We run electronics assembly lines, and operators still put glue by hand on small parts that arrive loose. We want a floor-standing glue dispensing station that finds the parts with a camera. We need 150 a year, and our own fitters will repair them.

1. The operator lays parts down loose, in any position, over an area of 350 x 250 mm. They are up to 40 mm high and weigh up to 10 kg together. Dots and lines must land within 0.3 mm of their place on the part.
2. The head crosses at 500 mm/s, returns to a point within 0.05 mm and can carry 5 kg of dispensing equipment.
3. Glue comes in 50 ml Luer-lock syringes and must leave at about 55 °C.
4. The dispensing unit comes off every shift for cleaning. It must go back within 0.1 mm without new teaching. A small solvent cup needs a safe place.
5. The operator needs our 19-inch monitor (VESA 100), a keyboard that can be put away, and a front surface that bears 300 N. Our 48 x 48 mm temperature controller must be in view, with room for a second.
6. Supply: 220 V single phase, at most 2.2 kW, and air at 0.5 to 0.7 MPa through G1/4.
7. At most 1,200 mm wide, 1,900 mm deep, 2,100 mm high and 500 kg. It is moved by hand, and stands firm on a floor that is 10 mm out of level.
8. An emergency stop halts all motion and the head must not drop. The computer stays on.
9. Any motor, drive or fuse is reached by taking off one cover with at most ten screws. Wearing parts come from catalogues.
10. It is a middle-priced machine. The maker is a machine builder with a sheet-metal and machine shop. This volume pays for no moulds, press tools or casting patterns.

The designer's answer:

**Loose parts decide the layout**

The parts lie loose, so the surface under them must stay still. A moving table would be the cheapest second axis, but small parts slide at about 2 m/s², and I want 5. The head does all the moving.

That leaves a gantry or an arm. A gantry is stiffer, but it needs a guided rail on each side of the plate, where the operator's hands and the solvent cup belong, and either two drives or a bridge that can rack. I choose an arm. A fixed X axis stands across the rear of the bed, and a Y ram rides on it and reaches forward. The head parks at the rear, which clears the camera's view. The price is a ram that droops and a tail that runs out behind.

The plate is 400 x 300 mm, a margin of 25 mm round the required area. Both axes have 430 mm between buffers and 410 between limit switches, so the nozzle passes the plate's sides by 5 mm.

**The ram**

With the ram fully out, the nozzle is 580 mm ahead of the front guide blocks. I use one 6063 channel section for both axes, but the ram's has a 40 mm closed box on its back. This raises its second moment of area from 0.18 to 1.15 million mm⁴. Five kilograms then bend it by 49 x 580³ / (3 x 70,000 x 1.15e6) = 0.04 mm. The open channel would give about 0.25. With its own weight and the give of the guides I estimate 0.2 mm, still to be measured.

X and Y each have two 15 mm rails with four blocks. I estimate 7 kg for the carriage, 15 for the ram, 2 for the head and 5 for the payload. At full reach that makes about 75 N m at the sliders. The X blocks feel it most, since their rails are only 76 mm apart: 75 / 0.076 / 2, plus a share of the weight, is some 560 N on each front block. Such a block is rated above 10 kN.

A 16 mm ball screw with 10 mm lead turns 3,000 rpm directly into 500 mm/s, with no reducer. A 400 W servo gives 1.27 N m, hence 2π x 1.27 / 0.010 x 0.9 = 718 N. Accelerating 29 kg at 5 m/s² takes 145 N. A pair of angular contact bearings holds the driven end; the far bearing floats by 1 mm.

The two sliders meet at a 12 mm milled saddle. Its four dowel holes are reamed in one set-up, and they set Y square to X.

**Height over the parts**

Z has one miniature rail and a 12 x 5 screw. An in-line motor would top out near 1,280 mm above the floor, and the parked head would hit the monitor, whose lower edge is at 1,259. So the 100 W motor hangs behind the screw and drives it by a toothed belt, 1:1. The ram's box stops 60 mm short to make room. Seven kilograms need 0.064 N m of the motor's 0.32. The motor has a spring-applied brake, since a ball screw runs back under load.

The lowest fixed edge of the Z unit passes 45 mm above the plate, and that limits part height. The nozzle itself works from 4 to 105 mm above the plate.

I choose a bought jet valve with a heated nozzle. A contact needle would have to follow every part within a fraction of a millimetre, and the droop would count. The jet fires across a gap. The valve goes back onto a round dowel and a diamond pin 43 mm above it. With 0.02 and 0.04 mm of play there, the nozzle, 42 mm below the dowel, can shift by 0.08 mm at most, if both holes are true to size.

**Bed, frame and light**

The bed is a bought granite plate, 760 x 820 x 100 mm. A welded steel bed would need stress relief and a large machining set-up. Granite comes flat, and its 168 kg steadies the machine. It rests on four pads over two bearers 480 mm apart, near the Airy points.

The base and tower are square and rectangular steel tube, sawn, drilled in jigs, welded and powder coated. Panels are laser-cut sheet of 1.2 to 2 mm. The table, drawer and console tops, which hands and solvent reach, are stainless. Most fitted pieces are milled from 6061 and anodised. Only the two axis sections need tools of their own, an extrusion die each, which costs far less than a mould.

The table stands on two 50 x 50 x 2 tube arms. With 300 N at a front corner, outside the arms, the nearer arm carries 300 x 818 / 586 = 420 N, and the stress at its root is 420 x 350 / 5,700 = 26 MPa. The front rib under the table top works harder: if it alone takes the load out past the arm, it sees 300 x 207 / 620 = 100 MPa, about half the yield of 304. Tipping is no worry: the load makes 125 N m about the front feet, and the granite alone holds back 565.

The camera hangs in a lit canopy, about 800 mm above the plate. An 8 mm lens on a 6.2 mm wide sensor sees about 630 mm across, or 0.17 mm per pixel at 10 megapixels.

**Leads, air and stopping**

The leads and air hoses for Y, Z and the head rise through the deck into a drag chain for X, pass a clamp, and go through a second chain for Y. Both bend at 60 mm radius, about ten times the thickest lead. In the cabinet, 220 V and signals have separate ducts.

The emergency stop brakes the drives at once and removes their torque 0.3 s later. X and Y stop from 500 mm/s in 0.1 s. This takes 5 m/s², the same 145 N, well inside the peak thrust of 2,150 N. Z stops from 250 mm/s in 0.05 s. If its torque and brake current ended together, the head would sag, so the Z drive is set to close the brake at standstill and to hold for 0.15 s more. A motor brake of this size grips within about 0.1 s. Computer, monitor and lights stay on.

**Building and repairing it**

The frame is welded and coated first, then gets its feet, floor, backplate and deck. The granite is lowered on, and X is built on it. The saddle follows, then the Y module upside down, then Z and the head. The chains, tower, panel, camera and canopy come next, then the electrical gear and cables, and last the doors, table and covers.

For repair, the X motor is behind a side cover with eight screws. The Y motor is behind the clear pane of the rear hood, also eight. Z has a cover with four, taken off with the ram forward. The drives and fuses are behind the rear cover, with eight.

**Check against the brief**

- Area, height and weight of parts: met for area (410 x 410 mm reach) and height (45 mm clear). The 10 kg rests on a 15 mm plate on granite: met.
- Glue within 0.3 mm: to be tested, and my main worry. At the far corner of the area, an error of 1 mm in a part's stored height moves the dot by 0.3 mm. The 0.1 and 0.05 mm allowed to the valve and the axes leave 0.15 for camera and height together. So the height must be right within 0.5 mm at the very least, for every way a part can lie, or the head needs a height sensor.
- 500 mm/s: met. Repeatability of 0.05 mm: to be tested. 5 kg payload: met for thrust and guides; the droop is to be measured.
- 50 ml syringe: missed as drawn. Its 22.5 mm bore and 100 mm of room under the piston, once that is pushed up to the cap, hold 398 x 100 mm³, or 40 ml. The buyer's syringe must be measured, and the barrel, clamp and air hose matched to it. Glue at 55 °C: to be tested with the 50 W heater.
- Valve back within 0.1 mm: not shown yet. It is 0.08 at the drawn sizes, but 0.01 mm more on both holes adds 0.03. Their tolerance has to be set, at about 0.006 mm. Solvent cup: met, in a stand on the left console.
- Monitor, keyboard drawer, 300 N table, controller and a spare position: met.
- Power: met. Motors 900 W, computer 150, 24 V supply 240 and monitor 20 make 1,310 W before losses, behind a 10 A breaker. Air: met, by a G1/4 filter regulator.
- Size: met, about 1,060 x 1,670 x 1,865 mm with the drawer shut. A travel of 250 mm would bring the open drawer 20 over the limit, so its slides stop at 225 mm, which makes 1,895 and still frees the keyboard. The tail hood takes over 310 mm of the depth.
- Mass: estimated at 400 to 450 kg, to be weighed. Moving by hand: not met yet. On an uneven floor two of the 50 mm casters, at opposite corners, may carry nearly all of it, 225 kg each. Common ones of this size carry under 100 kg, so heavy-duty ones for at least 250, half the permitted 500, must replace them. I still have to find one that fits the 68 mm under the foot plates, or work out how far the frame must rise, and match the plates' holes to it. The push must then be tested.
- Uneven floor: met. The feet can go down 20 mm and keep full thread in their plates.
- Emergency stop: to be tested. The Z brake should grip after 0.05 + 0.1 = 0.15 s, and the drive holds the head for 0.05 + 0.15 = 0.2 s, inside the relay's 0.3. The stopping time must be measured, and how far the head sags before its brake bites. If the brake proves slower, both settings have to grow.
- One cover, ten screws: met, eight at most. Catalogue wearing parts: met, though the ball screws need their ends machined to order.
- Price: not costed. The parts list has to be priced, and the buyer asked for a figure, before release.

Two weak spots remain. The front is open, with no guard or light curtain, and the risk assessment may ask for one. With up to 2,150 N behind the head it needs a light curtain, fixed screens at the open sides, and the buttons and emergency stop moved from the right console to a place outside them. The curtain's distance has to be worked out from the stopping time, and may cost reach. The canopy's lower edge is at 1,645 mm, head height for someone leaning in. Breaking the edge spares a cut, not the blow, so 10 mm of soft rubber covers it along the front and both sides. It softens the blow, and takes 10 mm of the headroom. This stays open too: if the risk assessment finds the rubber too little, the canopy must rise, for which the height limit leaves 235 mm, and the camera's lens must be chosen again.

The model that follows doesn't have the heavy-duty casters, the full 50 ml syringe, the light curtain, the screens and the moved controls yet. All of them must be in before I release it.

design.py (build123d, millimetres) builds the pieces and their assembly, and ends with product, the parts list, where each made piece names the folder of its shop programs. Its other words: bodies: what moves as one, the first standing still; joins: how the copies of a body hold; joints: a tree, each at 0 in the pose drawn; stops: copies that meet at the end of a range; couples: gears, screws, belts and cables; cables: drawn only; order: each copy with the way it comes from, and how far; show: about six seconds of the product at work; carries: the load of its use; yearly: how many are made in a year; spec: the ratings, loads, sizes and flows of such a product; drives: what moves each axis; tools: tool points with their payload; unit: two parts of one bought reducer or screw. Part 1 of 6:

FILE: design.py
"""Panoramic vision glue dispenser: granite bed, fixed X module, cantilever Y ram, Z head with a heated jet valve."""

import math
from functools import cache
from itertools import cycle

from build123d import *


SIDES = (-1, 1)
RIGHT, LEFT, BACK, FRONT, UP, DOWN = (1, 0, 0), (-1, 0, 0), (0, 1, 0), (0, -1, 0), (0, 0, 1), (0, 0, -1)
PITCH = {3: 0.5, 4: 0.7, 5: 0.8, 6: 1, 8: 1.25, 10: 1.5, 16: 2}
CLEAR = {3: 3.4, 4: 4.5, 5: 5.5, 6: 6.6, 8: 9, 10: 11}
SINK = {3: 6.5, 4: 8, 5: 9.5, 6: 11}  # counterbores for ISO 4762 heads
CLINCH_HOLE, STANDOFF_HOLE, BUTTON_HOLE, KEY_NOTCH = 5.4, 4.2, 22.3, (3.2, 24.1)
DOWEL_FIT = 0.02  # a dowel's reamed hole is so much under it where it is pressed, and over it where it slips
RIVET_HOLE, RIVET_L = {4: 6.1, 5: 7.1}, {4: 9, 5: 10}  # rivet nuts, wherever a screw goes into a tube
FRAME_HOLE, GAP, SHIM = 6.6, 1.5, 1  # for an M5 screw into the welded frame; beside a welded piece; a spacer nut's head
THIN, SHEET, THICK, PLATE = 1.2, 1.5, 2, 10  # every bend has an inside radius of one thickness
BEND = 2 * SHEET
LEAD_IN = 0.5
EDGE_BREAK = 0.3  # on cut edges that a hand meets: milled on flat panels, ground on the other painted ones, polished on stainless

# Base frame. y = 0 is the cabinet's front.
WIDTH = 1050
DEPTH = 1000
TUBE, DEEP_TUBE, TUBE_WALL, TUBE_R = 50, 100, 2, 4
BASE_Z = 80  # room for the casters
FRAME_TOP = 720
HALF, INNER, LEG_X = WIDTH / 2, WIDTH / 2 - TUBE, (WIDTH - TUBE) / 2
FRONT_Y, REAR_Y = TUBE / 2, DEPTH - TUBE / 2
LOW_RAIL_Z, TOP_RAIL_Z, FLOOR_Z = BASE_Z + TUBE / 2, FRAME_TOP - TUBE / 2, BASE_Z + TUBE
LINTEL_Z = FRAME_TOP - DEEP_TUBE
BEARER_Y = (170, 650)  # under the granite's Airy points
TOP_HOLES, SIDE_HOLES, BEARER_HOLES = (-420, -150, 150, 420), (100, 500, 900), (-440, -60, 60, 440)
REAR_HOLES, REAR_SPLIT = (-440, -230, 0, 230, 290, 440), 260  # the rear cover lies left of the split, the service panel right of it
PAD, PAD_X = (60, 40), 290
FOOT_PLATE, FOOT_PLATE_X, FOOT_INSET = (200, 90), 390, 67
FOOT_X, CASTER_X, CASTER_HOLES = 422, 332, 50
CASTER_PLATE_T, CASTER_AXLE = 3, (-16, -43)
FOOT_PLATE_Z = BASE_Z - PLATE
FOOT_H = 100  # wound up 26 for rolling, its stem stays under the floor sheet
CRUSH_D, CRUSH_HOLE = 20, 20.2  # sleeves where a bolt crosses a tube, welded in a chamfer and dressed flush
BOLT_HOLE, BIG_WASHER = 14, (10.5, 28, 4)  # an M10 bolt has 2 of play all round in each weldment, under a DIN 6340 washer
VENT = 3.5  # lets the air out of a tube that is welded shut

# Tower and canopy
POST_FRONT, TOWER_TOP, SILL_T = 420, 1860, 8
POST_Y, POST_Z, ROOF_RAIL_Z = POST_FRONT + DEEP_TUBE / 2, FRAME_TOP + SILL_T, TOWER_TOP - TUBE / 2
SILL_BOLTS = (570, 740, 910)
POST_HOLES = (780, 1120, 1460, 1800)
POST_PORTS, POST_PORT, GROMMET_HOLE = (775, 1700), 50, 30  # cable ways; the posts' ones pass a moulded plug
POST_DRAIN, POST_DRAIN_Z = 6.6, 940
CANOPY_W, CANOPY_FRONT, CANOPY_Z, CORNER_R, RIM_W = 1000, -155, 1645, 40, 18
CANOPY_DEPTH = POST_FRONT - CANOPY_FRONT - GAP
CANOPY_GUARD = (16, 10)  # how far the soft angle reaches in under the rim and up the fascia, and its thickness
CANOPY_ARM_X, CANOPY_ARM_L, CANOPY_HOLES = 440, 545, (-70, 360)
TRAY_W, TRAY_Y, LIP = 930, (-100, 400), 15
TRAY_Z = TOWER_TOP - TUBE - SHEET
DIFFUSER_T, DIFFUSER_POST_D = 3, 10
DIFFUSER_POSTS = [(x, y) for x in (-300, 0, 300) for y in (-20, 365)]
DIFFUSER_POST_L = TRAY_Z - CANOPY_Z - DIFFUSER_T
LAMP_Y, LAMP_L = (-60, 50, 215, 320), 800
LAMP_SLOT = 6.5  # each bar hangs by a hole at the left and a slot at the right
CAMERA_AT, LENS_HOLE, CAMERA_Z, CAMERA_SIZE = (12, 125), 44, 1700, 29
CAMERA_BRACKET, CAMERA_HOLES, CAMERA_BRACKET_HOLES = (60, 8), (10, 30), (40, 22)
CAMERA_WINDOW, BEAM_HOLES = (80, 70), (-150, 150)

# Covers
COVER_MARGIN, COVER_R = 10, 4
CABINET_COVER_Z, TOWER_COVER_Z = (BASE_Z + COVER_MARGIN, FRAME_TOP - 8), (FRAME_TOP - 4, TOWER_TOP - COVER_MARGIN)
LINER_W = 2 * INNER - 4
FLOOR_Y, DECK_Y, FLOOR_SCREW_Y = (30, DEPTH - 5), (17, DEPTH - 2), 38  # the floor begins behind the swing of the doors' tails
FAN_AT, FAN_HOLES, FAN_T, SLOT_W, SLOT_PITCH = (830, 400), 105, 25, 5, 10
CONSOLE_PORT, RISER_PORT, REAR_PORT, CHAIN_PORT, PORT, PORT_R = (430, 235), (428, 470), (-425, 730), (-100, 860), (70, 60), 10
ENTRY_FLOOR = (-14, -10)  # the seal of a cable entry lies so far under the deck
WINDOW, WINDOW_Z = (890, 258), 974  # the ram's tail passes through the rear wall, into its hood
HOOD_W, HOOD_D, HOOD_Z, HOOD_LIP, HOOD_BOLT_X = 940, 310, (760, 1140), 30, 325
HOOD_WINDOW, PANE, PANE_HOLES = (900, 300), (930, 360, 4), (280, 330)
ISOLATOR_AT, GLAND_AT, AIR_SET_AT, DUMP_AT, AIR_PORT_AT = (430, 620), (430, 230), (310, 480), (320, 250), (385, 480)

# Doors, table and drawer
DOOR_GAP, DOOR_T, WASHER_T, DOOR_PLAY = 3, 20, 1.6, 2  # each door rests on one washer, with its play under the lintel
PIVOT_INSET, PIVOT_TAIL, PIVOT_D, PIVOT_HOLE, PIVOT_L, DOOR_SWING = 10, 16, 6, 6.3, (55, 110), 130
DOOR_W, DOOR_H = INNER - 1.5 * DOOR_GAP, LINTEL_Z - FLOOR_Z - WASHER_T - DOOR_PLAY
DOOR_Z, PIVOT_X = FLOOR_Z + WASHER_T + DOOR_H / 2, INNER - DOOR_GAP - PIVOT_TAIL
PULL_X, PULL_HOLE, PULL_POCKET = 75, (100, 32), 90
CATCH_X, CATCH_Y, CATCH_H, CATCH_HOLES = 45, 34, 16, 28
CATCH_SCREWS = [(s * CATCH_X + t * CATCH_HOLES / 2, CATCH_Y) for s in SIDES for t in SIDES]
TABLE_DEPTH, TABLE_Z, TABLE_H = 350, 733, 95
DRAWER_W, DRAWER_H, DRAWER_Z = 520, 62, 652
DRAWER_L, DRAWER_SIDE, DRAWER_TRAVEL, RUNNER_T, KEYBOARD_Y = 330, 56, 225, 10, -230
RUNNER_BRACKET, RUNNER_PLAY = (260, 45, 41), 3  # its slots take up what the welded arms are off
TABLE_ARM_X, TABLE_ARM_L = (DRAWER_W + TUBE) / 2 + 8, 335
RUNNER_HOLES, DRAWER_HOLES, ARM_HOLES = (-290, -66), (-260, -100), (-268, -88)
CLEAT, RIB, RIB_Y = (44, 25, 50), (WIDTH - 24, 40), (-314, -172, -30)
TABLE_UNDER, CLEAT_X = TABLE_Z - THICK, TABLE_ARM_X + TUBE / 2 + SHIM

# Bed and consoles
BED_W, BED_D, BED_T, BED_Z = 760, 820, 100, 830
INSERT_X, INSERT_Z, INSERT_D, INSERT_L = 230, 782, 30, 45
WORK, WORK_AT = (400, 300, 15), (0, 152)  # for parts up to 40 high: the Z base passes 45 over the plate
WORK_SCREWS = [(sx * 180, sy * 130) for sx in SIDES for sy in SIDES]
WORK_DOWELS, WORK_DOWEL_HOLE, WORK_SINK, FINGER_RECESS = [(s * 150, 0) for s in SIDES], 8.05, 7, (30, 70, 9)
BED_DOWEL, GLUE_HOLE, DOWEL_SLOT = 8, 8.4, 12  # set in resin, with the piece that they locate as the jig
WORK_DOWEL_L, WORK_DOWEL_PROUD, MODULE_DOWEL_L = 16, 3, 20
DOT_D, DOT_T = 14, 1
CONSOLE_W, CONSOLE_L = (WIDTH - BED_W) / 2 - GAP, POST_FRONT - GAP
CONSOLE_X, CONSOLE_Y, CONSOLE_Z = HALF - CONSOLE_W / 2, CONSOLE_L / 2, BED_Z - SHEET
CONSOLE_FOOT, CONSOLE_FIX, CONSOLE_WINDOW = 38, 100, (112, 360)
CONSOLE_SCREWS = [(sx * 56, sy * 194) for sx in SIDES for sy in SIDES]
STOP_AT = (448, 325)
BUTTONS, LAMPS = [(452, y) for y in (80, 140, 200, 260)], [(492, y) for y in (140, 220, 300)]
LAMP_HOLE = 12.2
STAND_AT, STAND, STAND_HOLES = (-412, 62), (48, 40, 26), [(10 * s, -14 * s) for s in SIDES]
CUP_D, CUP_H, CUP_BORE, CUP_SEAT, SPARE_CUP_AT = 25.8, 26, 26, 6, (-432, 300)
CUP_WALL, CUP_FLOOR, CUP_THREAD, INSERT_THREAD = 2.9, 13, 8, 28

# Monitor panel
PANEL_Y, PANEL_Z, PANEL_FLANGE, PANEL_HOLES = 450, (1203, TOWER_TOP - TUBE - 2), 40, (1240, 1420, 1600)
PANEL_HALF = INNER - SHIM
MONITOR, MONITOR_Z, VESA = (432, 286, 38), 1402, 100
MONITOR_PORT_Z, MONITOR_PORT, CANOPY_PORT_AT = 1310, 50, (-330, 1740)
INSTRUMENT_Z, INSTRUMENT_H, INSTRUMENT_MARGIN = 1400, 290, 8
HEATER_PLATE_X, HEATER_PLATE_W, AIR_PLATE_X, AIR_PLATE_W = -292, 100, 319, 160
CONTROLLER_CUT, INSTRUMENT_ROWS, KNOCK_OUT_BRIDGES = 45, (-42, 48), (20, 6)
GAUGE_X, REGULATOR_X, GAUGE_HOLE, REGULATOR_HOLE = -40, 40, 40.5, 28.5

# The X and Y modules are alike: x along the screw, motor at -x, z up from the base's underside.
MODULE_L, MODULE_W, MODULE_H, STROKE = 650, 120, 80, 430
WALL_H, WALL_T, BASE_T, SEAT_H, SEAT_FROM = 51, 3, 8, 13, 26
RAIL_L, RAIL_W, RAIL_Y, RAIL_Z, RAIL_PITCH = 590, 15, 38, 12, 60  # HGR15
RAIL_H, RAIL_SINK, RAIL_PLAY = 15, 5.3, 0.1
SPINE_H, SPINE_TOP, SPINE_STRIP, SPINE_END = 40, 4, (20, 8), MODULE_L / 2 - 60  # the box on the Y ram's back ends short of the Z motor
RAIL_HOLES = [(k - 4.5) * RAIL_PITCH for k in range(10)]
BLOCK_X, BLOCK_TOP, BLOCK_HOLES, BLOCK_THREAD = 45, RAIL_Z + 28, 26, 5  # HGH15CA
SCREW_Z, SCREW_LEAD = 35, 10
END_T, END_W, END_TOP, END_SINK_Z = 20, MODULE_W - 2 * WALL_T - 1, MODULE_H - THIN, 33
END_X = (MODULE_L - END_T) / 2
PUSH_SCREWS = [(s * (MODULE_L / 2 - 5), z) for s in SIDES for z in (18, 38)]  # the lower ones stand above the channel's floor
THRUST_BEARING, THRUST_SEAT, THRUST_SHOULDER = (12, 28, 8), 14, 23  # 7001
TAIL_BEARING, TAIL_INSET, TAIL_SHOULDER = (10, 26, 8), 12, 22  # 6000
TAIL_FLOAT = 1  # each tail bearing slides in a seat that is so much deeper
COLLAR = (12.05, 16.5, 9)
THRUST_SHIM, Z_SHIM = (20, 27.9, 0.5), (16, 21.9, 0.5)  # DIN 988, picked so that the screws clamp the outer rings
BRACKET_L, BRACKET_T, BRACKET_FLOOR, BRACKET_TOP, BRACKET_HOLES, BRACKET_BORE = 75, 10, (1, 14), 66, 30, 56
MOTOR_SIZE, MOTOR_PILOT, MOTOR_PCD, MOTOR_L = 80, 70, 90, 112  # 80-frame servo flange
COUPLING_SCREWS, COUPLING_SEAT = [(11.5, z) for z in (6, 34)], 4.5
SLIDER_L, SLIDER, SLIDER_DECK, SLIDER_TOP, WING_W, WING_Y = 146, 152, (52, 70), 84, 14, 69
SLIDER_PADS, SLIDER_TUNNEL_Z, FLANGE_RECESS = (21, 55), 56, (26, 54)
WING_TAPS, WING_BOLTS, WING_SINK, BLOCK_SINK_Z, HOUSING_SINK_Z = 30, 58, 7, 61, 64
NUT_SEAT, NUT_PCD, NUT_FLANGE = 28, 38, 10  # SFU1610
HOUSING_L, HOUSING_W, HOUSING_Z = 42, 40, 15
NUT_SHIM = (30, 0.5)  # picked in steps of 0.05, to bring the nut to the screw's height
HOUSING_SCREWS = [(x, s * 15) for x in (24, 39) for s in SIDES]
BUFFER_Z, BUFFER_L = 63, (MODULE_L - SLIDER_L - STROKE) / 2 - END_T
COVER_LIP, COVER_HOLES_Y = 8, 22
SWITCH, SWITCH_Z, SWITCH_SINK, COIL = (28, 12, 7), 45, 4, 8  # it senses out of its free face, so far from its screw
DOG, DOG_HOLES, DOG_GAP = (40, 8, 15), 16, 1.5  # a steel bar that passes in front of the switches
DOG_OFF = SWITCH[2] + DOG_GAP + DOG[1] / 2
OVER_TRAVEL, HOME_INSET = 10, 32  # from a limit switch on to the buffer, and back to the home switch
LIMIT_X = STROKE / 2 - OVER_TRAVEL + DOG[0] / 2
# Limit, home, limit. X homes at its motor, Y with the ram drawn back.
X_SWITCHES, Y_SWITCHES = ([x - COIL for x in (-LIMIT_X, end * (LIMIT_X - HOME_INSET), LIMIT_X)] for end in SIDES)
BED_BOLTS = [(x, s * 18) for x in (-250, -100, 100, 250) for s in SIDES]
MODULE_DOWELS = [(s * 175, 0) for s in SIDES]
CLIP_X, POST_HOLES_X, HUB_X, EARTH_X, BACK_HOLES_Y = (-260, -40), (150, 174), (232, 252), 70, 18
X_EARTH_AT = (-100, MODULE_W / 2, SEAT_H / 2)
X_AXIS_Y, HEAD_X, RAM_AT = 565, -12, 200
SADDLE_T, SADDLE_SINK, SADDLE_EAR, EAR_HOLES = 12, 6.5, (62, 50), [(x, y) for x in (-124, -92) for y in (38, 64)]
AXIS_DOWEL, AXIS_DOWEL_PROUD = (6, 16), 6  # two in each joint between the axes
SADDLE_Z = BED_Z + SLIDER_TOP
RAM_BACK_Z = SADDLE_Z + SADDLE_T + SLIDER_TOP
RAM_Y, SPINE_Z = X_AXIS_Y + RAM_AT, RAM_BACK_Z + SPINE_H

# Drag chains, 18 x 38 inside, R60; each is drawn as two rigid runs
CHAIN_W, CHAIN_H, CHAIN_R, CHAIN_END = 50, 25, 60, 14
X_CHAIN_HOLES, Y_CHAIN_HOLES = 62, 46  # in the end brackets
TRAY_EDGES, CHAIN_TRAY_Y, TRAY_SLOT_Y = (-144, -77), (X_AXIS_Y + 26, 950), (646, 692)
CHAIN_SHEET, TRAY_WEB, TRAY_SLOT_W = 3, 30, 44
BUNDLE_AT, BUNDLE_TAB, BUNDLE_HOLES = (765, 854), 30, 12  # the clamp between the two chains
CHAIN_TRAY_Z = SADDLE_Z + SADDLE_T + CHAIN_SHEET
Y_CHAIN_X, Y_CHAIN_Z, Y_CHAIN_FIXED, Y_CHAIN_BEND = -106, CHAIN_TRAY_Z + CHAIN_H / 2, 695, 935
Y_CHAIN_MOVING = RAM_Y - sum(POST_HOLES_X) / 2 - CHAIN_END
X_CHAIN_Y, X_CHAIN_Z, X_CHAIN_FIXED, X_CHAIN_BEND = CHAIN_PORT[1], FRAME_TOP + SHEET + CHAIN_H / 2, -140, -300
X_CHAIN_MOVING = HEAD_X + TRAY_EDGES[0] - 6
HANGER, CHAIN_POST_W, CHAIN_POST_WEB = (76, 36), 44, -50

# Z unit: origin at the bed's level, on the Z base's front face, in the middle of the ram.
Z_BASE_T, Z_BASE_Z, Z_APRON_W, Z_APRON_TOP, Z_COVER_W = 12, (60, 290), 146, 135, 120
Z_BASE_W = Z_COVER_W - 2 * THIN
Z_UNIT_Y = RAM_Y - MODULE_L / 2 - Z_BASE_T
RAM_BOLTS, RAM_SINK = [(s * 50, z) for s in SIDES for z in (109, 155)], 6
RAM_DOWELS = [(s * 24, 130) for s in SIDES]
SMALL_DOWEL, Z_TOP_DOWELS, Z_FOOT_DOWELS = (4, 10), (-35, 33), (-34, 4)
HEAD_SINK = {3: 3.5, 4: 4.5, 5: 6}  # counterbores that just hide an ISO 4762 head
Z_RAIL_X, Z_RAIL_Y, Z_RAIL_Z, Z_RAIL_L, Z_RAIL_H, Z_RAIL_SINK = -28, 1, 186, 195, 10, 4.5  # MGN15
Z_RAIL_HOLES = [Z_RAIL_Z + 40 * k for k in range(-2, 3)]
Z_BLOCKS, Z_BLOCK_H, Z_BLOCK_HOLES, Z_BLOCK_THREAD = (169.5, 213.5), 16, (25, 20), 4  # MGN15C
Z_SCREW, Z_LEAD, Z_RANGE = (20, -18), 5, (-59, 48)
Z_TOP_T, Z_TOP_FRONT, Z_TOP_HOLES = 18, -36, (-48, -22, 20)
Z_TOP_Z = Z_BASE_Z[1] + Z_TOP_T
Z_BEARING, Z_TAIL_BEARING, Z_COLLAR = (8, 22, 7), (6, 19, 6), (8.05, 12, 6)  # 708 and 626
Z_SHOULDER, Z_TAIL_SHOULDER, Z_CAP, Z_CAP_HOLES = 18, 16, (46, 31, 5), 34
Z_FOOT, Z_FOOT_TOP, Z_FOOT_HOLES, Z_TAIL_INSET = (84, 32, 12), 82, (-12, 36), 8
Z_BUFFER_AT, Z_BUFFER_L = (Z_RAIL_X, -25), 7
BELT_L, BELT_W, PULLEY_TEETH, BELT_PITCH, PULLEY_Z, PULLEY_TRACK = 180, 9, 24, 3, 317.5, (7, 17)
BELT_TAKE_UP = (-3, 1.5)  # the motor plate's travel: forward to fit the belt, back to tension it
Z_MOTOR_Y = Z_SCREW[1] + (BELT_L - PULLEY_TEETH * BELT_PITCH) / 2
Z_MOTOR_PILOT, Z_MOTOR_PCD, Z_MOTOR_PLATE, Z_MOTOR_SLOTS = 30, 46, (112, 62, 4), 52  # 40-frame servo flange
Z_SLIDE_X, Z_SLIDE_Z, Z_SLIDE_WEB, Z_PAD_W, Z_SINK_Y = (-46, 40), (148, 235), (-42, -34), 36, -31.5
Z_PAD_Y = Z_RAIL_Y - Z_BLOCK_H
Z_LUG_W, Z_LUG_Z, Z_NUT_BODY, Z_NUT_PCD = 40, (179, 209), 24, 32  # SFU1205
Z_NUT_BORE = Z_NUT_BODY + 0.5  # the nut centres itself on the screw; its flange is tightened last, at mid-stroke
BOSS_W, BOSS_Z, BOSS_FRONT = 36, (115, 145), -49
Z_OVER_TRAVEL, Z_PORT_AT, Z_PORT = 3, (47, 194), 14  # the lower switch and its buffer both stop the nozzle above the plate; Z homes on the upper switch
Z_SWITCHES = [(Z_PORT_AT[0], sum(Z_LUG_Z) / 2 + end + s * (DOG[0] / 2 - Z_OVER_TRAVEL - COIL)) for s, end in zip(SIDES, Z_RANGE)]
Z_COVER_Y, Z_COVER_TOP, Z_COVER_HOLES, Z_COVER_BACK = (-46, 64), 338, (215, 270), 40
HEAD_PLATE_X, HEAD_PLATE_Z, HEAD_PLATE_T = (-62, 58), (112, 166), 8
HEAD_FACE = BOSS_FRONT - HEAD_PLATE_T
HEAD_SCREWS = [(s * 10, z) for s in SIDES for z in (122, 138)]
HEAD_DOWELS, VALVE_DOWELS, HEAD_DOWEL_PROUD = [(s * 13, 130) for s in SIDES], [(0, 117), (0, 160)], 4
DIAMOND_D, DIAMOND_LAND, DIAMOND_W = 3.98, 1, 3  # the upper valve pin's head: over its two lands, their width, and across its relief
VALVE, VALVE_Z, NOZZLE_Z = 32, (112, 178), 75
VALVE_Y = HEAD_FACE - VALVE / 2
VALVE_SCREWS = [(s * 10, 154) for s in SIDES]
SOLENOID_AT, AIR_INLET_AT, SEAT_Z = (37, 158), (56, 135), NOZZLE_Z + 7
SYRINGE_X, SYRINGE_D, SYRINGE_BORE, SYRINGE_Z, PISTON_Z = -43, 25.5, 25.7, (150, 292), 238
SLIP = 0.04  # a pilot is so much under its bore
CLAMP, CLAMP_Z, CLAMP_HOLES, CLAMP_EARS, CLAMP_SLIT, CLAMP_SCREW_Y = (38, 47, 10), 157, 29, 18, 3, -98.5
FEED, FEED_Z, FEED_BORE, FEED_HOLES, SEAL_RECESS = (38, 22, 20), 120, 2.5, 14, (7, 1.15)

# Cabinet inside
BACKPLATE_Y, BACKPLATE_W, BACKPLATE_TOP, BACKPLATE_FOOT = BEARER_Y[1] + TUBE / 2, 910, FRAME_TOP - 5, 42
GEAR_Y = BACKPLATE_Y + THICK
POWER_DUCT, MAINS_Z, SIGNAL_DUCT, CONTROL_Z = 645, 495, 345, 215  # from the top: the duct for 220 V, the 220 V gear, the duct for 24 V and signals, the 24 V gear
DUCT, DUCT_L, DUCT_PITCH, DUCT_HOLES = 60, 780, 20, (-360, 0, 360)
DRIVE_X, DRIVE_HOLES = (-320, -240, -160), 172
DIN_X, DIN_L, DIN_HOLES = 70, 360, (-90, 70, 230)
DIN_GEAR = {  # x, z, width, height, depth, ways
    "Power supply": (-65, MAINS_Z, 63, 125, 118, 6), "Contactor": (5, MAINS_Z, 45, 78, 90, 4), "Terminal row": (75, MAINS_Z, 72, 90, 52, 12),
    "Earth row": (160, MAINS_Z, 84, 60, 48, 12), "Breaker": (228, MAINS_Z, 36, 82, 72, 2),
    "Sensor row": (0, CONTROL_Z, 84, 72, 54, 14), "Fuse row": (100, CONTROL_Z, 80, 80, 60, 10), "Brake relay": (165, CONTROL_Z, 18, 80, 70, 3),
    "Safety relay": (215, CONTROL_Z, 45, 100, 114, 9), "Heater relay": (-65, CONTROL_Z, 18, 90, 61, 3),
}
FILTER_AT, FILTER_HOLES, EARTH_AT = (320, MAINS_Z), 84, (425, 520)
BOARD, BOARD_AT, BOARD_HOLES, BOARD_RISE = (110, 80, 1.6), (-350, CONTROL_Z), (100, 70), 10
BOARD_PLUGS = dict(supply=(-32, 29), card=(10, 29), jet=(-12, -29), lights=(22, -29))
BACKPLATE_PORT, WIDE_PORT = (-200, 200), (120, 50)
STUD_L, STUD_FOOT = 12, 1  # welded earth studs
PLUG, PLUG_AT = (36, 42, 24), (GLAND_AT[0], DEPTH + 160)
PC_AT, PC, PC_HOLES = (-200, 270), (260, 300, 180), (284, 220)
PC_PLUGS, PLUG_T = [22 * k for k in range(-2, 3)], 12


# Features

def grid(a, b, at=(0, 0)):
    """The four corners of a hole pattern a x b."""
    return [(at[0] + sa * a / 2, at[1] + sb * b / 2) for sa in SIDES for sb in SIDES]


def square_on(pcd):
    return grid(pcd / math.sqrt(2), pcd / math.sqrt(2))


def both(size, at=0):
    return at - size / 2, at + size / 2


def mean(pair):
    return sum(pair) / 2


def span(pair):
    return pair[1] - pair[0]


def facing(point, way):
    return Plane(origin=point, z_dir=way).location


def pad(x, y, z, mode=Mode.ADD):
    """A block between limits in x, y and z."""
    with Locations((mean(x), mean(y), mean(z))):
        Box(abs(span(x)), abs(span(y)), abs(span(z)), mode=mode)


def cut(x, y, z):
    pad(x, y, z, Mode.SUBTRACT)


def boss(points, way, d, length, mode=Mode.ADD):
    with Locations(*[facing(p, way) for p in points]):
        Cylinder(d / 2, length, align=(Align.CENTER, Align.CENTER, Align.MIN), mode=mode)


def drill(points, way, d, depth):
    boss(points, way, d, depth, Mode.SUBTRACT)


def tap(points, way, m, depth):
    """A blind thread, drilled three pitches deeper."""
    drill(points, way, m, depth)
    drill(points, way, m - PITCH[m], depth + 3 * PITCH[m])


def counterbore(points, way, m, sink, depth):
    drill(points, way, SINK[m], sink)
    drill(points, way, CLEAR[m], depth)


def pilot(d):
    """The drill that goes before a reamer."""
    return round(d) - 0.2


def ream(points, way, d, depth):
    """A blind reamed hole, drilled 1 deeper."""
    drill(points, way, d, depth)
    drill(points, way, pilot(d), depth + 1)


def seat(point, way, d, depth):
    """A bored seat with its lead-in chamfer."""
    drill([point], way, d, depth)
    with Locations(facing(point, way)):
        Cone(d / 2 + LEAD_IN, d / 2, LEAD_IN, align=(Align.CENTER, Align.CENTER, Align.MIN), mode=Mode.SUBTRACT)


def holes(points, d):
    """Round holes in the sketch that is open."""
    with Locations(*points):
        Circle(d / 2, mode=Mode.SUBTRACT)


def keyed_holes(points):
    """The IEC 60947-5-1 cut-out for a 22 mm device that must not turn."""
    holes(points, BUTTON_HOLE)
    with Locations(*points):
        Rectangle(KEY_NOTCH[0], KEY_NOTCH[1] - BUTTON_HOLE / 2, align=(Align.CENTER, Align.MIN), mode=Mode.SUBTRACT)


def windows(points, w, h, r):
    with Locations(*points):
        RectangleRounded(w, h, r, mode=Mode.SUBTRACT)


def blank(a, b, r=0):
    """A rectangle between limits, in the sketch that is open."""
    with Locations((mean(a), mean(b))):
        RectangleRounded(span(a), span(b), r) if r else Rectangle(span(a), span(b))


def flange(start, end, out, toward, length, t=SHEET):
    """A square bend and its leg. start to end is the outer corner line; the sheet runs up to it along out, and the leg, length long outside, points toward."""
    plane = Plane(origin=start, x_dir=out, z_dir=Vector(out).cross(Vector(toward)))
    with BuildSketch(plane) as section:
        with Locations((-2 * t, 2 * t)):
            Circle(2 * t)
            Circle(t, mode=Mode.SUBTRACT)
            Rectangle(2 * t, 2 * t, align=(Align.MIN, Align.MAX), mode=Mode.INTERSECT)
        blank((-t, 0), (2 * t, length))
    along = Vector(end) - Vector(start)
    extrude(section.sketch, amount=along.length, dir=along.normalized())


def tube(plane, w, h, length):
    """Hollow section, w x h in the plane, from there along its normal."""
    with BuildSketch(plane) as section:
        RectangleRounded(w, h, TUBE_R)
        RectangleRounded(w - 2 * TUBE_WALL, h - 2 * TUBE_WALL, TUBE_R - TUBE_WALL, mode=Mode.SUBTRACT)
    extrude(section.sketch, amount=length)


def rivet_holes(points, way, m=5, depth=TUBE_WALL):
    drill(points, way, RIVET_HOLE[m], depth)


def ring(bore, d, length):
    with BuildSketch() as section:
        Circle(d / 2)
        Circle(bore / 2, mode=Mode.SUBTRACT)
    extrude(section.sketch, amount=length)


def turned(profile, axis=Axis.Z):
    """A round body from (radius, height) points, about Z or X."""
    with BuildSketch(Plane.XZ) as section:
        Polygon(*[p if axis == Axis.Z else p[::-1] for p in profile], align=None)
    revolve(section.sketch, axis)


def outlines(faces):
    return [edge for face in faces for edge in face.outer_wire().edges()]


def round_front(w, depth, r, front=0):
    """An outline with two round front corners, in the sketch that is open."""
    blank(both(w), (front, front + 3 * r), r)
    blank(both(w), (front + r, front + depth))


# Base frame

@cache
def make_leg():
    with BuildPart() as leg:
        tube(Plane.XY, TUBE, TUBE, FRAME_TOP - BASE_Z)
    return leg.part


@cache
def make_cross_rail():
    with BuildPart() as rail:
        tube(Plane.YZ.offset(-INNER), TUBE, TUBE, 2 * INNER)
        rivet_holes([(x, 0, TUBE / 2) for x in TOP_HOLES], DOWN)
        rivet_holes([(x, TUBE / 2, 0) for x in REAR_HOLES], FRONT)
    return rail.part


@cache
def make_door_sill():
    with BuildPart() as sill:
        tube(Plane.YZ.offset(-INNER), TUBE, TUBE, 2 * INNER)
        rivet_holes([(x, FLOOR_SCREW_Y - FRONT_Y, TUBE / 2) for x in TOP_HOLES], DOWN)
        drill([(s * PIVOT_X, PIVOT_INSET - FRONT_Y, TUBE / 2) for s in SIDES], DOWN, PIVOT_HOLE, TUBE)
    return sill.part


@cache
def make_lintel():
    with BuildPart() as lintel:
        tube(Plane.YZ.offset(-INNER), TUBE, DEEP_TUBE, 2 * INNER)
        rivet_holes([(x, 0, DEEP_TUBE / 2) for x in TOP_HOLES], DOWN)
        drill([(s * PIVOT_X, PIVOT_INSET - FRONT_Y, DEEP_TUBE / 2) for s in SIDES], DOWN, PIVOT_HOLE, DEEP_TUBE)
        rivet_holes([(x, y - FRONT_Y, -DEEP_TUBE / 2) for x, y in CATCH_SCREWS], UP, 4)
    return lintel.part


@cache
def make_bearer():
    with BuildPart() as bearer:
        tube(Plane.YZ.offset(-INNER), TUBE, TUBE, 2 * INNER)
        drill([(s * PAD_X, 0, TUBE / 2) for s in SIDES], DOWN, CRUSH_HOLE, TUBE)
        rivet_holes([(x, TUBE / 2, 0) for x in BEARER_HOLES], FRONT)
    return bearer.part


@cache
def make_crush_tube():
    with BuildPart() as sleeve:
        ring(BOLT_HOLE, CRUSH_D, TUBE)
    return sleeve.part


@cache
def make_lower_side_rail():
    """Drilled through both walls, so that it serves on either side."""
    with BuildPart() as rail:
        tube(Plane.ZX.offset(TUBE - DEPTH / 2), TUBE, TUBE, DEPTH - 2 * TUBE)
        rivet_holes([(TUBE / 2, y - DEPTH / 2, 0) for y in SIDE_HOLES], LEFT, depth=TUBE)
    return rail.part


@cache
def make_upper_side_rail():
    with BuildPart() as rail:
        add(make_lower_side_rail())
        rivet_holes([(0, CONSOLE_Y + s * CONSOLE_FIX - DEPTH / 2, TUBE / 2) for s in SIDES], DOWN)
        drill([(0, y - DEPTH / 2, TUBE / 2) for y in SILL_BOLTS], DOWN, CRUSH_HOLE, TUBE)
    return rail.part


@cache
def make_table_arm():
    """The table's cleats are screwed to its side, the runner bracket beneath it; a quarter turn makes it the left one."""
    with BuildPart() as arm:
        tube(Plane.XZ, TUBE, TUBE, TABLE_ARM_L)
        rivet_holes([(TUBE / 2, y, 0) for y in ARM_HOLES], LEFT)
        rivet_holes([(0, y, -TUBE / 2) for y in ARM_HOLES], UP)
    return arm.part


@cache
def make_foot_plate():
    with BuildPart() as plate:
        with BuildSketch():
            RectangleRounded(*FOOT_PLATE, PLATE / 2)
            holes([(FOOT_X - FOOT_PLATE_X, 0)], 16)
            holes(grid(CASTER_HOLES, CASTER_HOLES, (CASTER_X - FOOT_PLATE_X, 0)), 6)
        extrude(amount=PLATE)
    return plate.part


@cache
def make_bed_pad():
    # The granite is shimmed until it bears on all four; the foil is not drawn
    with BuildPart() as bed_pad:
        with BuildSketch():
            RectangleRounded(*PAD, PLATE / 2)
            holes([(0, 0)], BOLT_HOLE)
        extrude(amount=PLATE)
    return bed_pad.part


# Tower frame

@cache
def make_tower_sill():
    with BuildPart() as sill:
        with BuildSketch():
            blank(both(TUBE), (0, DEPTH - POST_FRONT), TUBE_R)
            holes([(0, y - POST_FRONT) for y in SILL_BOLTS], BOLT_HOLE)
        extrude(amount=SILL_T)
    return sill.part


@cache
def make_front_post():
    """The cover is screwed to +x, the monitor panel to -x; cables rise inside."""
    with BuildPart() as post:
        tube(Plane.XY, TUBE, DEEP_TUBE, TOWER_TOP - POST_Z)
        rivet_holes([(TUBE / 2, 0, z - POST_Z) for z in POST_HOLES], LEFT)
        rivet_holes([(-TUBE / 2, 0, z - POST_Z) for z in PANEL_HOLES], RIGHT)
        drill([(-TUBE / 2, 0, z - POST_Z) for z in POST_PORTS], RIGHT, POST_PORT, TUBE_WALL)
    return post.part


@cache
def make_rear_post():
    with BuildPart() as post:
        tube(Plane.XY, TUBE, TUBE, TOWER_TOP - POST_Z)
        rivet_holes([(TUBE / 2, 0, z - POST_Z) for z in POST_HOLES], LEFT)
        rivet_holes([(0, TUBE / 2, z - POST_Z) for z in POST_HOLES], FRONT)
        for way in (RIGHT, BACK):  # in two faces, so that it serves on either side
            drill([Vector(0, 0, POST_DRAIN_Z - POST_Z) - Vector(way) * TUBE / 2], way, POST_DRAIN, TUBE_WALL)
    return post.part


@cache
def make_roof_rail():
    length = DEPTH - TUBE - POST_FRONT - DEEP_TUBE
    with BuildPart() as rail:
        tube(Plane.ZX, TUBE, TUBE, length)
        drill([(0, length / 2, -TUBE / 2)], UP, VENT, TUBE_WALL)
    return rail.part


@cache
def make_canopy_arm():
    with BuildPart() as arm:
        tube(Plane.XZ, TUBE, TUBE, CANOPY_ARM_L)
        rivet_holes([(0, y - POST_FRONT, TUBE / 2) for y in CANOPY_HOLES], DOWN, depth=TUBE)
    return arm.part


CAMERA_BRACKET_Y = CAMERA_AT[1] + CAMERA_SIZE / 2
CAMERA_BEAM_Y = CAMERA_BRACKET_Y + CAMERA_BRACKET[1] + TUBE / 2
CAMERA_BRACKET_SCREWS = grid(*CAMERA_BRACKET_HOLES, (CAMERA_AT[0], ROOF_RAIL_Z))


@cache
def make_camera_beam():
    """Welded between the canopy's arms. The camera hangs on its front, and the light tray's middle beneath it."""
    half = CANOPY_ARM_X - TUBE / 2
    with BuildPart() as beam:
        tube(Plane.YZ.offset(-half), TUBE, TUBE, 2 * half)
        rivet_holes([(x, -TUBE / 2, z - ROOF_RAIL_Z) for x, z in CAMERA_BRACKET_SCREWS], BACK)
        rivet_holes([(x, 0, -TUBE / 2) for x in BEAM_HOLES], UP)
    return beam.part


# Floor, deck and covers. The flat ones keep the machine's own coordinates in their plane.

FLOOR_SCREWS = [(x, y) for x in TOP_HOLES for y in (FLOOR_SCREW_Y, REAR_Y)]
BACKPLATE_FEET = [(x, BEARER_Y[1]) for x in TOP_HOLES]
DECK_SCREWS = [(x, y) for x in TOP_HOLES for y in (FRONT_Y, REAR_Y)]
ENTRIES = {"Chain entry": CHAIN_PORT, "Rear entry": REAR_PORT, "Left entry": (-RISER_PORT[0], RISER_PORT[1]), "Right entry": RISER_PORT}
DECK_PORTS = [CONSOLE_PORT, *ENTRIES.values()]
ROOF_SCREWS = [(x, y) for x in TOP_HOLES for y in (POST_FRONT + TUBE / 2, REAR_Y)]
CABINET_SIDE_SCREWS = [(y, z) for y in SIDE_HOLES for z in (LOW_RAIL_Z, TOP_RAIL_Z)]
TOWER_SIDE_SCREWS = [(y, z) for y in (POST_Y, REAR_Y) for z in POST_HOLES]
REAR_SCREWS = [(x, z) for x in REAR_HOLES for z in (LOW_RAIL_Z, TOP_RAIL_Z)]
ROOF_RAIL_HOLES = REAR_HOLES[1:4]
HOOD_SCREWS, REAR_WALL_SCREWS = ([(s * LEG_X, z) for s in SIDES for z in levels] for levels in (POST_HOLES[:2], POST_HOLES[2:]))
REAR_WALL_SCREWS += [(x, ROOF_RAIL_Z) for x in ROOF_RAIL_HOLES]
HOOD_BOLTS = grid(2 * HOOD_BOLT_X, span(HOOD_Z) - HOOD_LIP, (0, mean(HOOD_Z)))
PANE_SCREWS = [((k - 1.5) * PANE_HOLES[0], z) for k in range(4) for z in both(PANE_HOLES[1], mean(HOOD_Z))]
BED_PADS = [(s * PAD_X, y) for y in BEARER_Y for s in SIDES]
TOWER_BOLTS = [(s * LEG_X, y) for s in SIDES for y in SILL_BOLTS]
X_CHAIN_FEET = [(X_CHAIN_FIXED - CHAIN_END, y) for y in both(X_CHAIN_HOLES, X_CHAIN_Y)]
AIR_SET_SCREWS = [(x, AIR_SET_AT[1]) for x in both(34, AIR_SET_AT[0])]
DUMP_SCREWS = [(x, DUMP_AT[1]) for x in both(30, DUMP_AT[0])]


@cache
def make_floor():
    with BuildPart() as floor:
        with BuildSketch():
            blank(both(LINER_W - 2 * BEND), FLOOR_Y)
            holes(FLOOR_SCREWS + BACKPLATE_FEET, FRAME_HOLE)
            holes(grid(*PC_HOLES, PC_AT), CLINCH_HOLE)
        extrude(amount=SHEET)
        for s in SIDES:
            flange((s * LINER_W / 2, FLOOR_Y[0], 0), (s * LINER_W / 2, FLOOR_Y[1], 0), (s, 0, 0), UP, LIP)
    return floor.part


@cache
def make_deck():
    with BuildPart() as deck:
        with BuildSketch():
            blank(both(LINER_W), DECK_Y, COVER_R)
            holes(DECK_SCREWS, FRAME_HOLE)
            holes(X_CHAIN_FEET, CLEAR[4])
            windows(BED_PADS, PAD[0] + 2 * PLATE, PAD[1] + 2 * PLATE, PLATE)
            windows(DECK_PORTS, *PORT, PORT_R)
        extrude(amount=SHEET)
    return deck.part


@cache
def make_roof():
    with BuildPart() as roof:
        with BuildSketch():
            blank(both(WIDTH), (POST_FRONT, DEPTH), TUBE_R)
            holes(ROOF_SCREWS, FRAME_HOLE)
        extrude(amount=SHEET)
    return roof.part


def grille(at, rows, length):
    with Locations(at), GridLocations(1, SLOT_PITCH, 1, rows):
        SlotOverall(length, SLOT_W, mode=Mode.SUBTRACT)


@cache
def make_cabinet_side():
    with BuildPart() as side:
        with BuildSketch(Plane.YZ):
            blank((TUBE / 2, DEPTH - COVER_MARGIN), CABINET_COVER_Z, COVER_R)
            holes(CABINET_SIDE_SCREWS, FRAME_HOLE)
            holes(grid(FAN_HOLES, FAN_HOLES, FAN_AT), CLEAR[4])
            grille(FAN_AT, 10, 90)
        extrude(amount=THIN / 2, both=True)
    return side.part


@cache
def make_tower_side():
    with BuildPart() as side:
        with BuildSketch(Plane.YZ):
            blank((POST_Y - LIP, DEPTH - COVER_MARGIN), TOWER_COVER_Z, COVER_R)
            holes(TOWER_SIDE_SCREWS, FRAME_HOLE)
        extrude(amount=THIN / 2, both=True)
    return side.part


@cache
def make_rear_cover():
    """No wire is tied to it; behind it lie the breaker, the fuses, the relays and the drives."""
    with BuildPart() as cover:
        with BuildSketch(Plane.XZ):
            blank((COVER_MARGIN - HALF, REAR_SPLIT - THICK), CABINET_COVER_Z, COVER_R)
            holes([p for p in REAR_SCREWS if p[0] < REAR_SPLIT], FRAME_HOLE)
            for x in both(120, -HALF / 2):
                grille((x, MAINS_Z), 10, 90)
        extrude(amount=-THIN)
    return cover.part


@cache
def make_service_panel():
    with BuildPart() as panel:
        with BuildSketch(Plane.XZ):
            blank((REAR_SPLIT + THICK, HALF - COVER_MARGIN), CABINET_COVER_Z, COVER_R)
            holes([p for p in REAR_SCREWS if p[0] > REAR_SPLIT], FRAME_HOLE)
            keyed_holes([ISOLATOR_AT])
            holes([GLAND_AT], 16.2)  # M16 gland
            holes([AIR_PORT_AT], GROMMET_HOLE)
            holes(AIR_SET_SCREWS + DUMP_SCREWS, CLEAR[4])
        extrude(amount=-THIN)
    return panel.part


@cache
def make_rear_wall():
    with BuildPart() as wall:
        with BuildSketch(Plane.XZ):
            blank(both(WIDTH - 2 * COVER_MARGIN), TOWER_COVER_Z, COVER_R)
            holes(REAR_WALL_SCREWS + HOOD_SCREWS, FRAME_HOLE)
            windows([(0, WINDOW_Z)], *WINDOW, COVER_R)
            holes(HOOD_BOLTS, CLEAR[8])
        extrude(amount=-THIN)
    return wall.part


@cache
def make_tail_hood(ground=True):
    """With its lids and pane it shuts in all that the ram's tail sweeps behind the rear wall."""
    half, bend, (low, high) = HOOD_W / 2, 2 * THIN, HOOD_Z
    with BuildPart() as hood:
        with BuildSketch(Plane.XZ.offset(-HOOD_D)):
            blank(both(HOOD_W - 2 * bend), HOOD_Z)
            windows([(0, mean(HOOD_Z))], *HOOD_WINDOW, COVER_R)
            holes(PANE_SCREWS, CLINCH_HOLE)
        extrude(amount=THIN)
        for s in SIDES:
            inner = s * (half - THIN)
            flange((s * half, HOOD_D, low), (s * half, HOOD_D, high), (s, 0, 0), FRONT, HOOD_D - bend, THIN)
            flange((inner, 0, low), (inner, 0, high), FRONT, (s, 0, 0), HALF - COVER_MARGIN - abs(inner), THIN)
        drill([(x, 0, z) for x, z in HOOD_SCREWS], BACK, FRAME_HOLE, THIN)
        if ground:
            tips = hood.edges().filter_by(Axis.Z).group_by(Axis.X)
            chamfer([side.sort_by(Axis.Y)[-1] for side in (tips[0], tips[-1])], EDGE_BREAK)
    return hood.part


@cache
def make_hood_lid(ground=True):
    """The upper one; the lower one is the same, upside down. The three edges that stand out are broken."""
    bend = 2 * THIN
    half = HOOD_W / 2 - BEND
    with BuildPart() as lid:
        with BuildSketch():
            blank(both(HOOD_W), (bend, HOOD_D), bend)
            blank(both(HOOD_W), (bend, HOOD_D / 2))
        extrude(amount=THIN)
        if ground:
            chamfer(lid.edges().group_by(Axis.Z)[-1].filter_by(lambda edge: edge.center().Y > HOOD_D / 4), EDGE_BREAK)
        flange((-half, 0, THIN), (half, 0, THIN), FRONT, DOWN, HOOD_LIP, THIN)
        drill([(s * HOOD_BOLT_X, 0, -HOOD_LIP / 2) for s in SIDES], BACK, CLEAR[8], THIN)
    return lid.part


@cache
def make_hood_pane():
    w, h, t = PANE
    with BuildPart() as pane:
        with BuildSketch(Plane.XZ):
            blank(both(w), both(h, mean(HOOD_Z)), COVER_R)
            holes(PANE_SCREWS, CLEAR[5])  # wide, as acrylic grows with warmth
        extrude(amount=-t)
    return pane.part


# Doors, table and drawer

@cache
def make_door():
    """The right-hand door, about its pivot; the left one is the same, upside down."""
    x, y, z = (PIVOT_TAIL - DOOR_W, PIVOT_TAIL), -PIVOT_INSET, both(DOOR_H)
    with BuildPart() as door:
        with BuildSketch(Plane.XZ.offset(-y)):
            blank((x[0] + BEND, x[1] - BEND), both(DOOR_H - 2 * BEND))
            windows([(PULL_X - PIVOT_X, 0)], *PULL_HOLE[::-1], THICK)
        extrude(amount=-SHEET)
        for s, edge, level in zip(SIDES, x, z):
            flange((edge, y, z[0] + BEND), (edge, y, z[1] - BEND), (s, 0, 0), BACK, DOOR_T)
            flange((x[0] + BEND, y, level), (x[1] - BEND, y, level), (0, 0, s), BACK, DOOR_T)
        drill([(0, 0, z[0])], UP, PIVOT_HOLE, DOOR_H)
    return door.part


@cache
def make_table_top():
    with BuildPart() as top:
        with BuildSketch():
            round_front(WIDTH, TABLE_DEPTH - GAP, CORNER_R)
        extrude(amount=THICK)
        chamfer(top.edges().group_by(Axis.Z)[-1], EDGE_BREAK)
    return top.part


@cache
def make_table_rib():
    """A channel that lies on both arms and runs out to the rim; welded under the top, it closes to a box."""
    length, w = RIB
    with BuildPart() as rib:
        with BuildSketch():
            Rectangle(length, w - 2 * BEND)
        extrude(amount=SHEET)
        for s in SIDES:
            flange((-length / 2, s * w / 2, 0), (length / 2, s * w / 2, 0), (0, s, 0), UP, TABLE_UNDER - FRAME_TOP)
    return rib.part


def skirt(w, depth, height):
    """A strip rolled round two front corners, open at the back."""
    with BuildSketch() as plan:
        round_front(w, depth, CORNER_R)
        with BuildSketch(mode=Mode.SUBTRACT):
            round_front(w - 2 * SHEET, depth, CORNER_R - SHEET, SHEET)
    extrude(plan.sketch, amount=height)


@cache
def make_table_rim(polished=True):
    """Its upper edge is welded to the top; polishing rounds the lower one, the ends and the drawer's opening."""
    with BuildPart() as rim:
        skirt(WIDTH, TABLE_DEPTH - GAP, TABLE_H - THICK)
        with BuildSketch(Plane.XZ):
            with Locations((0, DRAWER_Z + DRAWER_H / 2 - TABLE_Z + TABLE_H)):
                RectangleRounded(DRAWER_W + 2 * GAP, DRAWER_H + 2 * GAP, GAP)
        extrude(amount=-SHEET, mode=Mode.SUBTRACT)
        if polished:
            opening = [edge for face in rim.faces().filter_by(Axis.Y) for wire in face.inner_wires() for edge in wire.edges()]
            ends = rim.edges().filter_by(Axis.Z).group_by(Axis.Y)[-1]
            fillet([*rim.edges().group_by(Axis.Z)[0], *opening, *ends], EDGE_BREAK)
    return rim.part


@cache
def make_table_cleat():
    length, foot, leg = CLEAT
    with BuildPart() as cleat:
        with BuildSketch():
            blank((BEND, foot), both(length))
        extrude(amount=-SHEET)
        flange((0, -length / 2, 0), (0, length / 2, 0), LEFT, DOWN, leg)
        drill([(0, 0, TOP_RAIL_Z - TABLE_UNDER)], RIGHT, FRAME_HOLE, SHEET)
    return cleat.part

@cache
def make_runner_bracket():
    """Screwed under a table arm once the drawer runs free; x = 0 is the runner's back."""
    length, foot, leg = RUNNER_BRACKET
    with BuildPart() as bracket:
        with BuildSketch():
            blank((2 * THICK, foot), both(length))
            with Locations(*[(TABLE_ARM_X - DRAWER_W / 2, y) for y in both(span(ARM_HOLES))]):
                SlotCenterToCenter(2 * RUNNER_PLAY, CLEAR[5], mode=Mode.SUBTRACT)
        extrude(amount=-THICK)
        flange((0, -length / 2, -THICK), (0, length / 2, -THICK), LEFT, UP, leg, THICK)
        drill([(0, y, TUBE / 2) for y in both(span(RUNNER_HOLES))], RIGHT, CLINCH_HOLE, THICK)
    return bracket.part


@cache
def make_drawer(polished=True):
    half = DRAWER_W / 2 - RUNNER_T
    with BuildPart() as drawer:
        with BuildSketch():
            blank(both(2 * (half - BEND)), (BEND, DRAWER_L - BEND))
        extrude(amount=SHEET)
        for s in SIDES:
            flange((s * half, BEND, 0), (s * half, DRAWER_L - BEND, 0), (s, 0, 0), UP, DRAWER_SIDE)
        flange((BEND - half, DRAWER_L, 0), (half - BEND, DRAWER_L, 0), BACK, UP, LIP)
        flange((BEND - half, 0, 0), (half - BEND, 0, 0), FRONT, UP, DRAWER_H)
        with BuildSketch(Plane.XZ):
            blank(both(DRAWER_W), (BEND, DRAWER_H))
        extrude(amount=-SHEET)
        with BuildSketch(Plane.XZ), Locations((0, DRAWER_H / 2)):
            RectangleRounded(*PULL_HOLE, THICK)
        extrude(amount=-SHEET, mode=Mode.SUBTRACT)
        drill([(-half, y + TABLE_DEPTH, TOP_RAIL_Z - DRAWER_Z) for y in DRAWER_HOLES], RIGHT, CLEAR[4], 2 * half)
        if polished:
            front = outlines(drawer.faces().filter_by(Axis.Y).group_by(Axis.Y)[0])
            chamfer([edge for edge in front if edge.center().Z > 2 * BEND], EDGE_BREAK)
    return drawer.part


# Bed and consoles

@cache
def make_lifting_insert():
    r = INSERT_D / 2
    with BuildPart() as insert:
        turned([(0, -INSERT_L), (r - 1, -INSERT_L), (r, 1 - INSERT_L), (r, -LEAD_IN), (r - LEAD_IN, 0), (0, 0)])
        tap([(0, 0, 0)], DOWN, 16, INSERT_THREAD)  # takes an M16 eye bolt
    return insert.part


def finger_recesses():
    with BuildSketch(mode=Mode.PRIVATE) as recesses:
        with Locations(*[(s * WORK[0] / 2, 0) for s in SIDES]):
            RectangleRounded(*FINGER_RECESS[:2], 8.5)
    return recesses.sketch


@cache
def make_work_plate():
    """A round hole and a slot go over the two short dowels; a recess under each side takes the fingers."""
    w, d, t = WORK
    (hole, slot), deep = WORK_DOWELS, WORK_DOWEL_PROUD + 1
    with BuildPart() as plate:
        with BuildSketch():
            RectangleRounded(w, d, 3)
        extrude(amount=t)
        counterbore([(x, y, t) for x, y in WORK_SCREWS], DOWN, 6, WORK_SINK, t)
        ream([(*hole, 0)], UP, WORK_DOWEL_HOLE, deep)
        with BuildSketch(), Locations(slot):
            SlotOverall(DOWEL_SLOT, WORK_DOWEL_HOLE)
        extrude(amount=deep, mode=Mode.SUBTRACT)
        extrude(finger_recesses(), amount=FINGER_RECESS[2], mode=Mode.SUBTRACT)
        drill([(0, 0, t)], DOWN, DOT_D + 0.1, DOT_T)
    return plate.part


@cache
def make_console(ground=True):
    """The right-hand one, about the middle of its top; turned round, it is the left one."""
    x, y, drop = CONSOLE_W / 2, CONSOLE_L / 2, CONSOLE_Z - FRAME_TOP
    with BuildPart() as console:
        with BuildSketch():
            Rectangle(CONSOLE_W - 2 * BEND, CONSOLE_L - 2 * BEND)
            windows([(0, 0)], *CONSOLE_WINDOW, COVER_R)
            holes(CONSOLE_SCREWS, CLINCH_HOLE)
        extrude(amount=-SHEET)
        for s in SIDES:
            flange((BEND - x, s * y, 0), (x - BEND, s * y, 0), (0, s, 0), DOWN, drop - THICK)
            with BuildSketch(Plane.XZ.offset(-s * y)):
                blank(both(CONSOLE_W), (THICK - drop, -BEND))
            extrude(amount=s * SHEET)
        flange((-x, BEND - y, 0), (-x, y - BEND, 0), LEFT, DOWN, drop - SHEET)  # stands on the deck
        flange((x, BEND - y, 0), (x, y - BEND, 0), RIGHT, DOWN, drop - BEND)
        flange((x, BEND - y, -drop), (x, y - BEND, -drop), DOWN, LEFT, CONSOLE_FOOT)
        drill([(LEG_X - CONSOLE_X, s * CONSOLE_FIX, -drop) for s in SIDES], UP, FRAME_HOLE, SHEET)
        if ground:
            ends = console.faces().filter_by(Axis.Y).group_by(Axis.Y)
            chamfer([edge for edge in outlines(ends[0] + ends[-1]) if edge.center().Z < -2 * BEND], EDGE_BREAK)
    return console.part


def on_console(points):
    return [(x - math.copysign(CONSOLE_X, x), y - CONSOLE_Y) for x, y in points]


STAND_SCREWS = [(STAND_AT[0] + x, STAND_AT[1] + y) for x, y in STAND_HOLES]


@cache
def make_left_console_top(polished=True):
    with BuildPart() as top:
        with BuildSketch():
            RectangleRounded(CONSOLE_W, CONSOLE_L, THICK)
            holes(CONSOLE_SCREWS + on_console(STAND_SCREWS + [SPARE_CUP_AT]), CLEAR[4])
        extrude(amount=SHEET)
        if polished:
            chamfer(outlines(top.faces().filter_by(Axis.Z)), EDGE_BREAK)
    return top.part


@cache
def make_right_console_top(polished=True):
    with BuildPart() as top:
        with BuildSketch():
            RectangleRounded(CONSOLE_W, CONSOLE_L, THICK)
            holes(CONSOLE_SCREWS, CLEAR[4])
            holes(on_console(BUTTONS), BUTTON_HOLE)
            keyed_holes(on_console([STOP_AT]))
            holes(on_console(LAMPS), LAMP_HOLE)
        extrude(amount=SHEET)
        if polished:
            chamfer(outlines(top.faces().filter_by(Axis.Z)), EDGE_BREAK)
    return top.part


@cache
def make_cleaning_stand():
    w, d, h = STAND
    with BuildPart() as stand:
        with BuildSketch():
            RectangleRounded(w, d, 4)
        extrude(amount=h)
        seat((0, 0, h), DOWN, CUP_BORE, CUP_SEAT)
        tap([(x, y, 0) for x, y in STAND_HOLES], UP, 4, 9)
    return stand.part


@cache
def make_cleaning_cup():
    """Holds solvent for nozzles; a blind thread in its floor fixes it where it has no stand."""
    r = CUP_D / 2
    with BuildPart() as cup:
        turned([(0, 0), (r - LEAD_IN, 0), (r, LEAD_IN), (r, CUP_H - LEAD_IN), (r - LEAD_IN, CUP_H), (0, CUP_H)])
        drill([(0, 0, CUP_H)], DOWN, CUP_D - 2 * CUP_WALL, CUP_H - CUP_FLOOR)
        tap([(0, 0, 0)], UP, 4, CUP_THREAD)
    return cup.part


# Monitor panel and canopy

def instrument_screws(w, at=(0, 0)):
    return [(x, at[1] + k * (INSTRUMENT_H / 2 - INSTRUMENT_MARGIN)) for x in both(w - 2 * INSTRUMENT_MARGIN, at[0]) for k in (-1, 0, 1)]


INSTRUMENT_PLATES = ((HEATER_PLATE_X, HEATER_PLATE_W), (AIR_PLATE_X, AIR_PLATE_W))
INSTRUMENT_SCREWS = [p for x, w in INSTRUMENT_PLATES for p in instrument_screws(w, (x, INSTRUMENT_Z))]
VESA_SCREWS = grid(VESA, VESA, (0, MONITOR_Z))


@cache
def make_monitor_panel():
    """Its flanges' open slots slide onto six screws that already stand in the posts."""
    low, high = PANEL_Z
    with BuildPart() as panel:
        with BuildSketch(Plane.XZ):
            blank(both(2 * (PANEL_HALF - BEND)), (low + BEND, high - BEND))
            holes(INSTRUMENT_SCREWS, CLINCH_HOLE)
            holes(VESA_SCREWS, CLEAR[4])  # VESA 100
            holes([(0, MONITOR_PORT_Z)], MONITOR_PORT)
            holes([CANOPY_PORT_AT], GROMMET_HOLE)
            for x, w in INSTRUMENT_PLATES:
                windows([(x, INSTRUMENT_Z)], w - 4 * INSTRUMENT_MARGIN, INSTRUMENT_H - 8 * INSTRUMENT_MARGIN, COVER_R)
        extrude(amount=-SHEET)
        flange((BEND - PANEL_HALF, 0, low), (PANEL_HALF - BEND, 0, low), DOWN, BACK, PANEL_FLANGE)
        flange((BEND - PANEL_HALF, 0, high), (PANEL_HALF - BEND, 0, high), UP, BACK, LIP)
        for s in SIDES:
            flange((s * PANEL_HALF, 0, low + BEND), (s * PANEL_HALF, 0, CANOPY_Z), (s, 0, 0), BACK, PANEL_FLANGE)
        with BuildSketch(Plane.YZ), Locations(*[(PANEL_FLANGE, z) for z in PANEL_HOLES]):
            SlotCenterToCenter(2 * (PANEL_Y + PANEL_FLANGE - POST_Y), FRAME_HOLE)
        extrude(amount=INNER, both=True, mode=Mode.SUBTRACT)
    return panel.part


@cache
def make_heater_plate(polished=True):
    """The upper position is a knock-out for a second controller, left standing on eight bridges."""
    lower, upper = INSTRUMENT_ROWS
    with BuildPart() as plate:
        with BuildSketch(Plane.XZ):
            RectangleRounded(HEATER_PLATE_W, INSTRUMENT_H, COVER_R)
            holes(instrument_screws(HEATER_PLATE_W), CLEAR[4])
            windows([(0, lower)], CONTROLLER_CUT, CONTROLLER_CUT, 0.5)  # DIN 48 x 48 cut-out
            with BuildSketch(mode=Mode.SUBTRACT), Locations((0, upper)):
                Rectangle(CONTROLLER_CUT, CONTROLLER_CUT)
                Rectangle(CONTROLLER_CUT - 2 * THICK, CONTROLLER_CUT - 2 * THICK, mode=Mode.SUBTRACT)
                with PolarLocations(CONTROLLER_CUT / 2, 4), GridLocations(1, KNOCK_OUT_BRIDGES[0], 1, 2):
                    Rectangle(3 * THICK, KNOCK_OUT_BRIDGES[1], mode=Mode.SUBTRACT)
        extrude(amount=SHEET)
        if polished:
            chamfer(outlines(plate.faces().sort_by(Axis.Y)[:1]), EDGE_BREAK)
    return plate.part
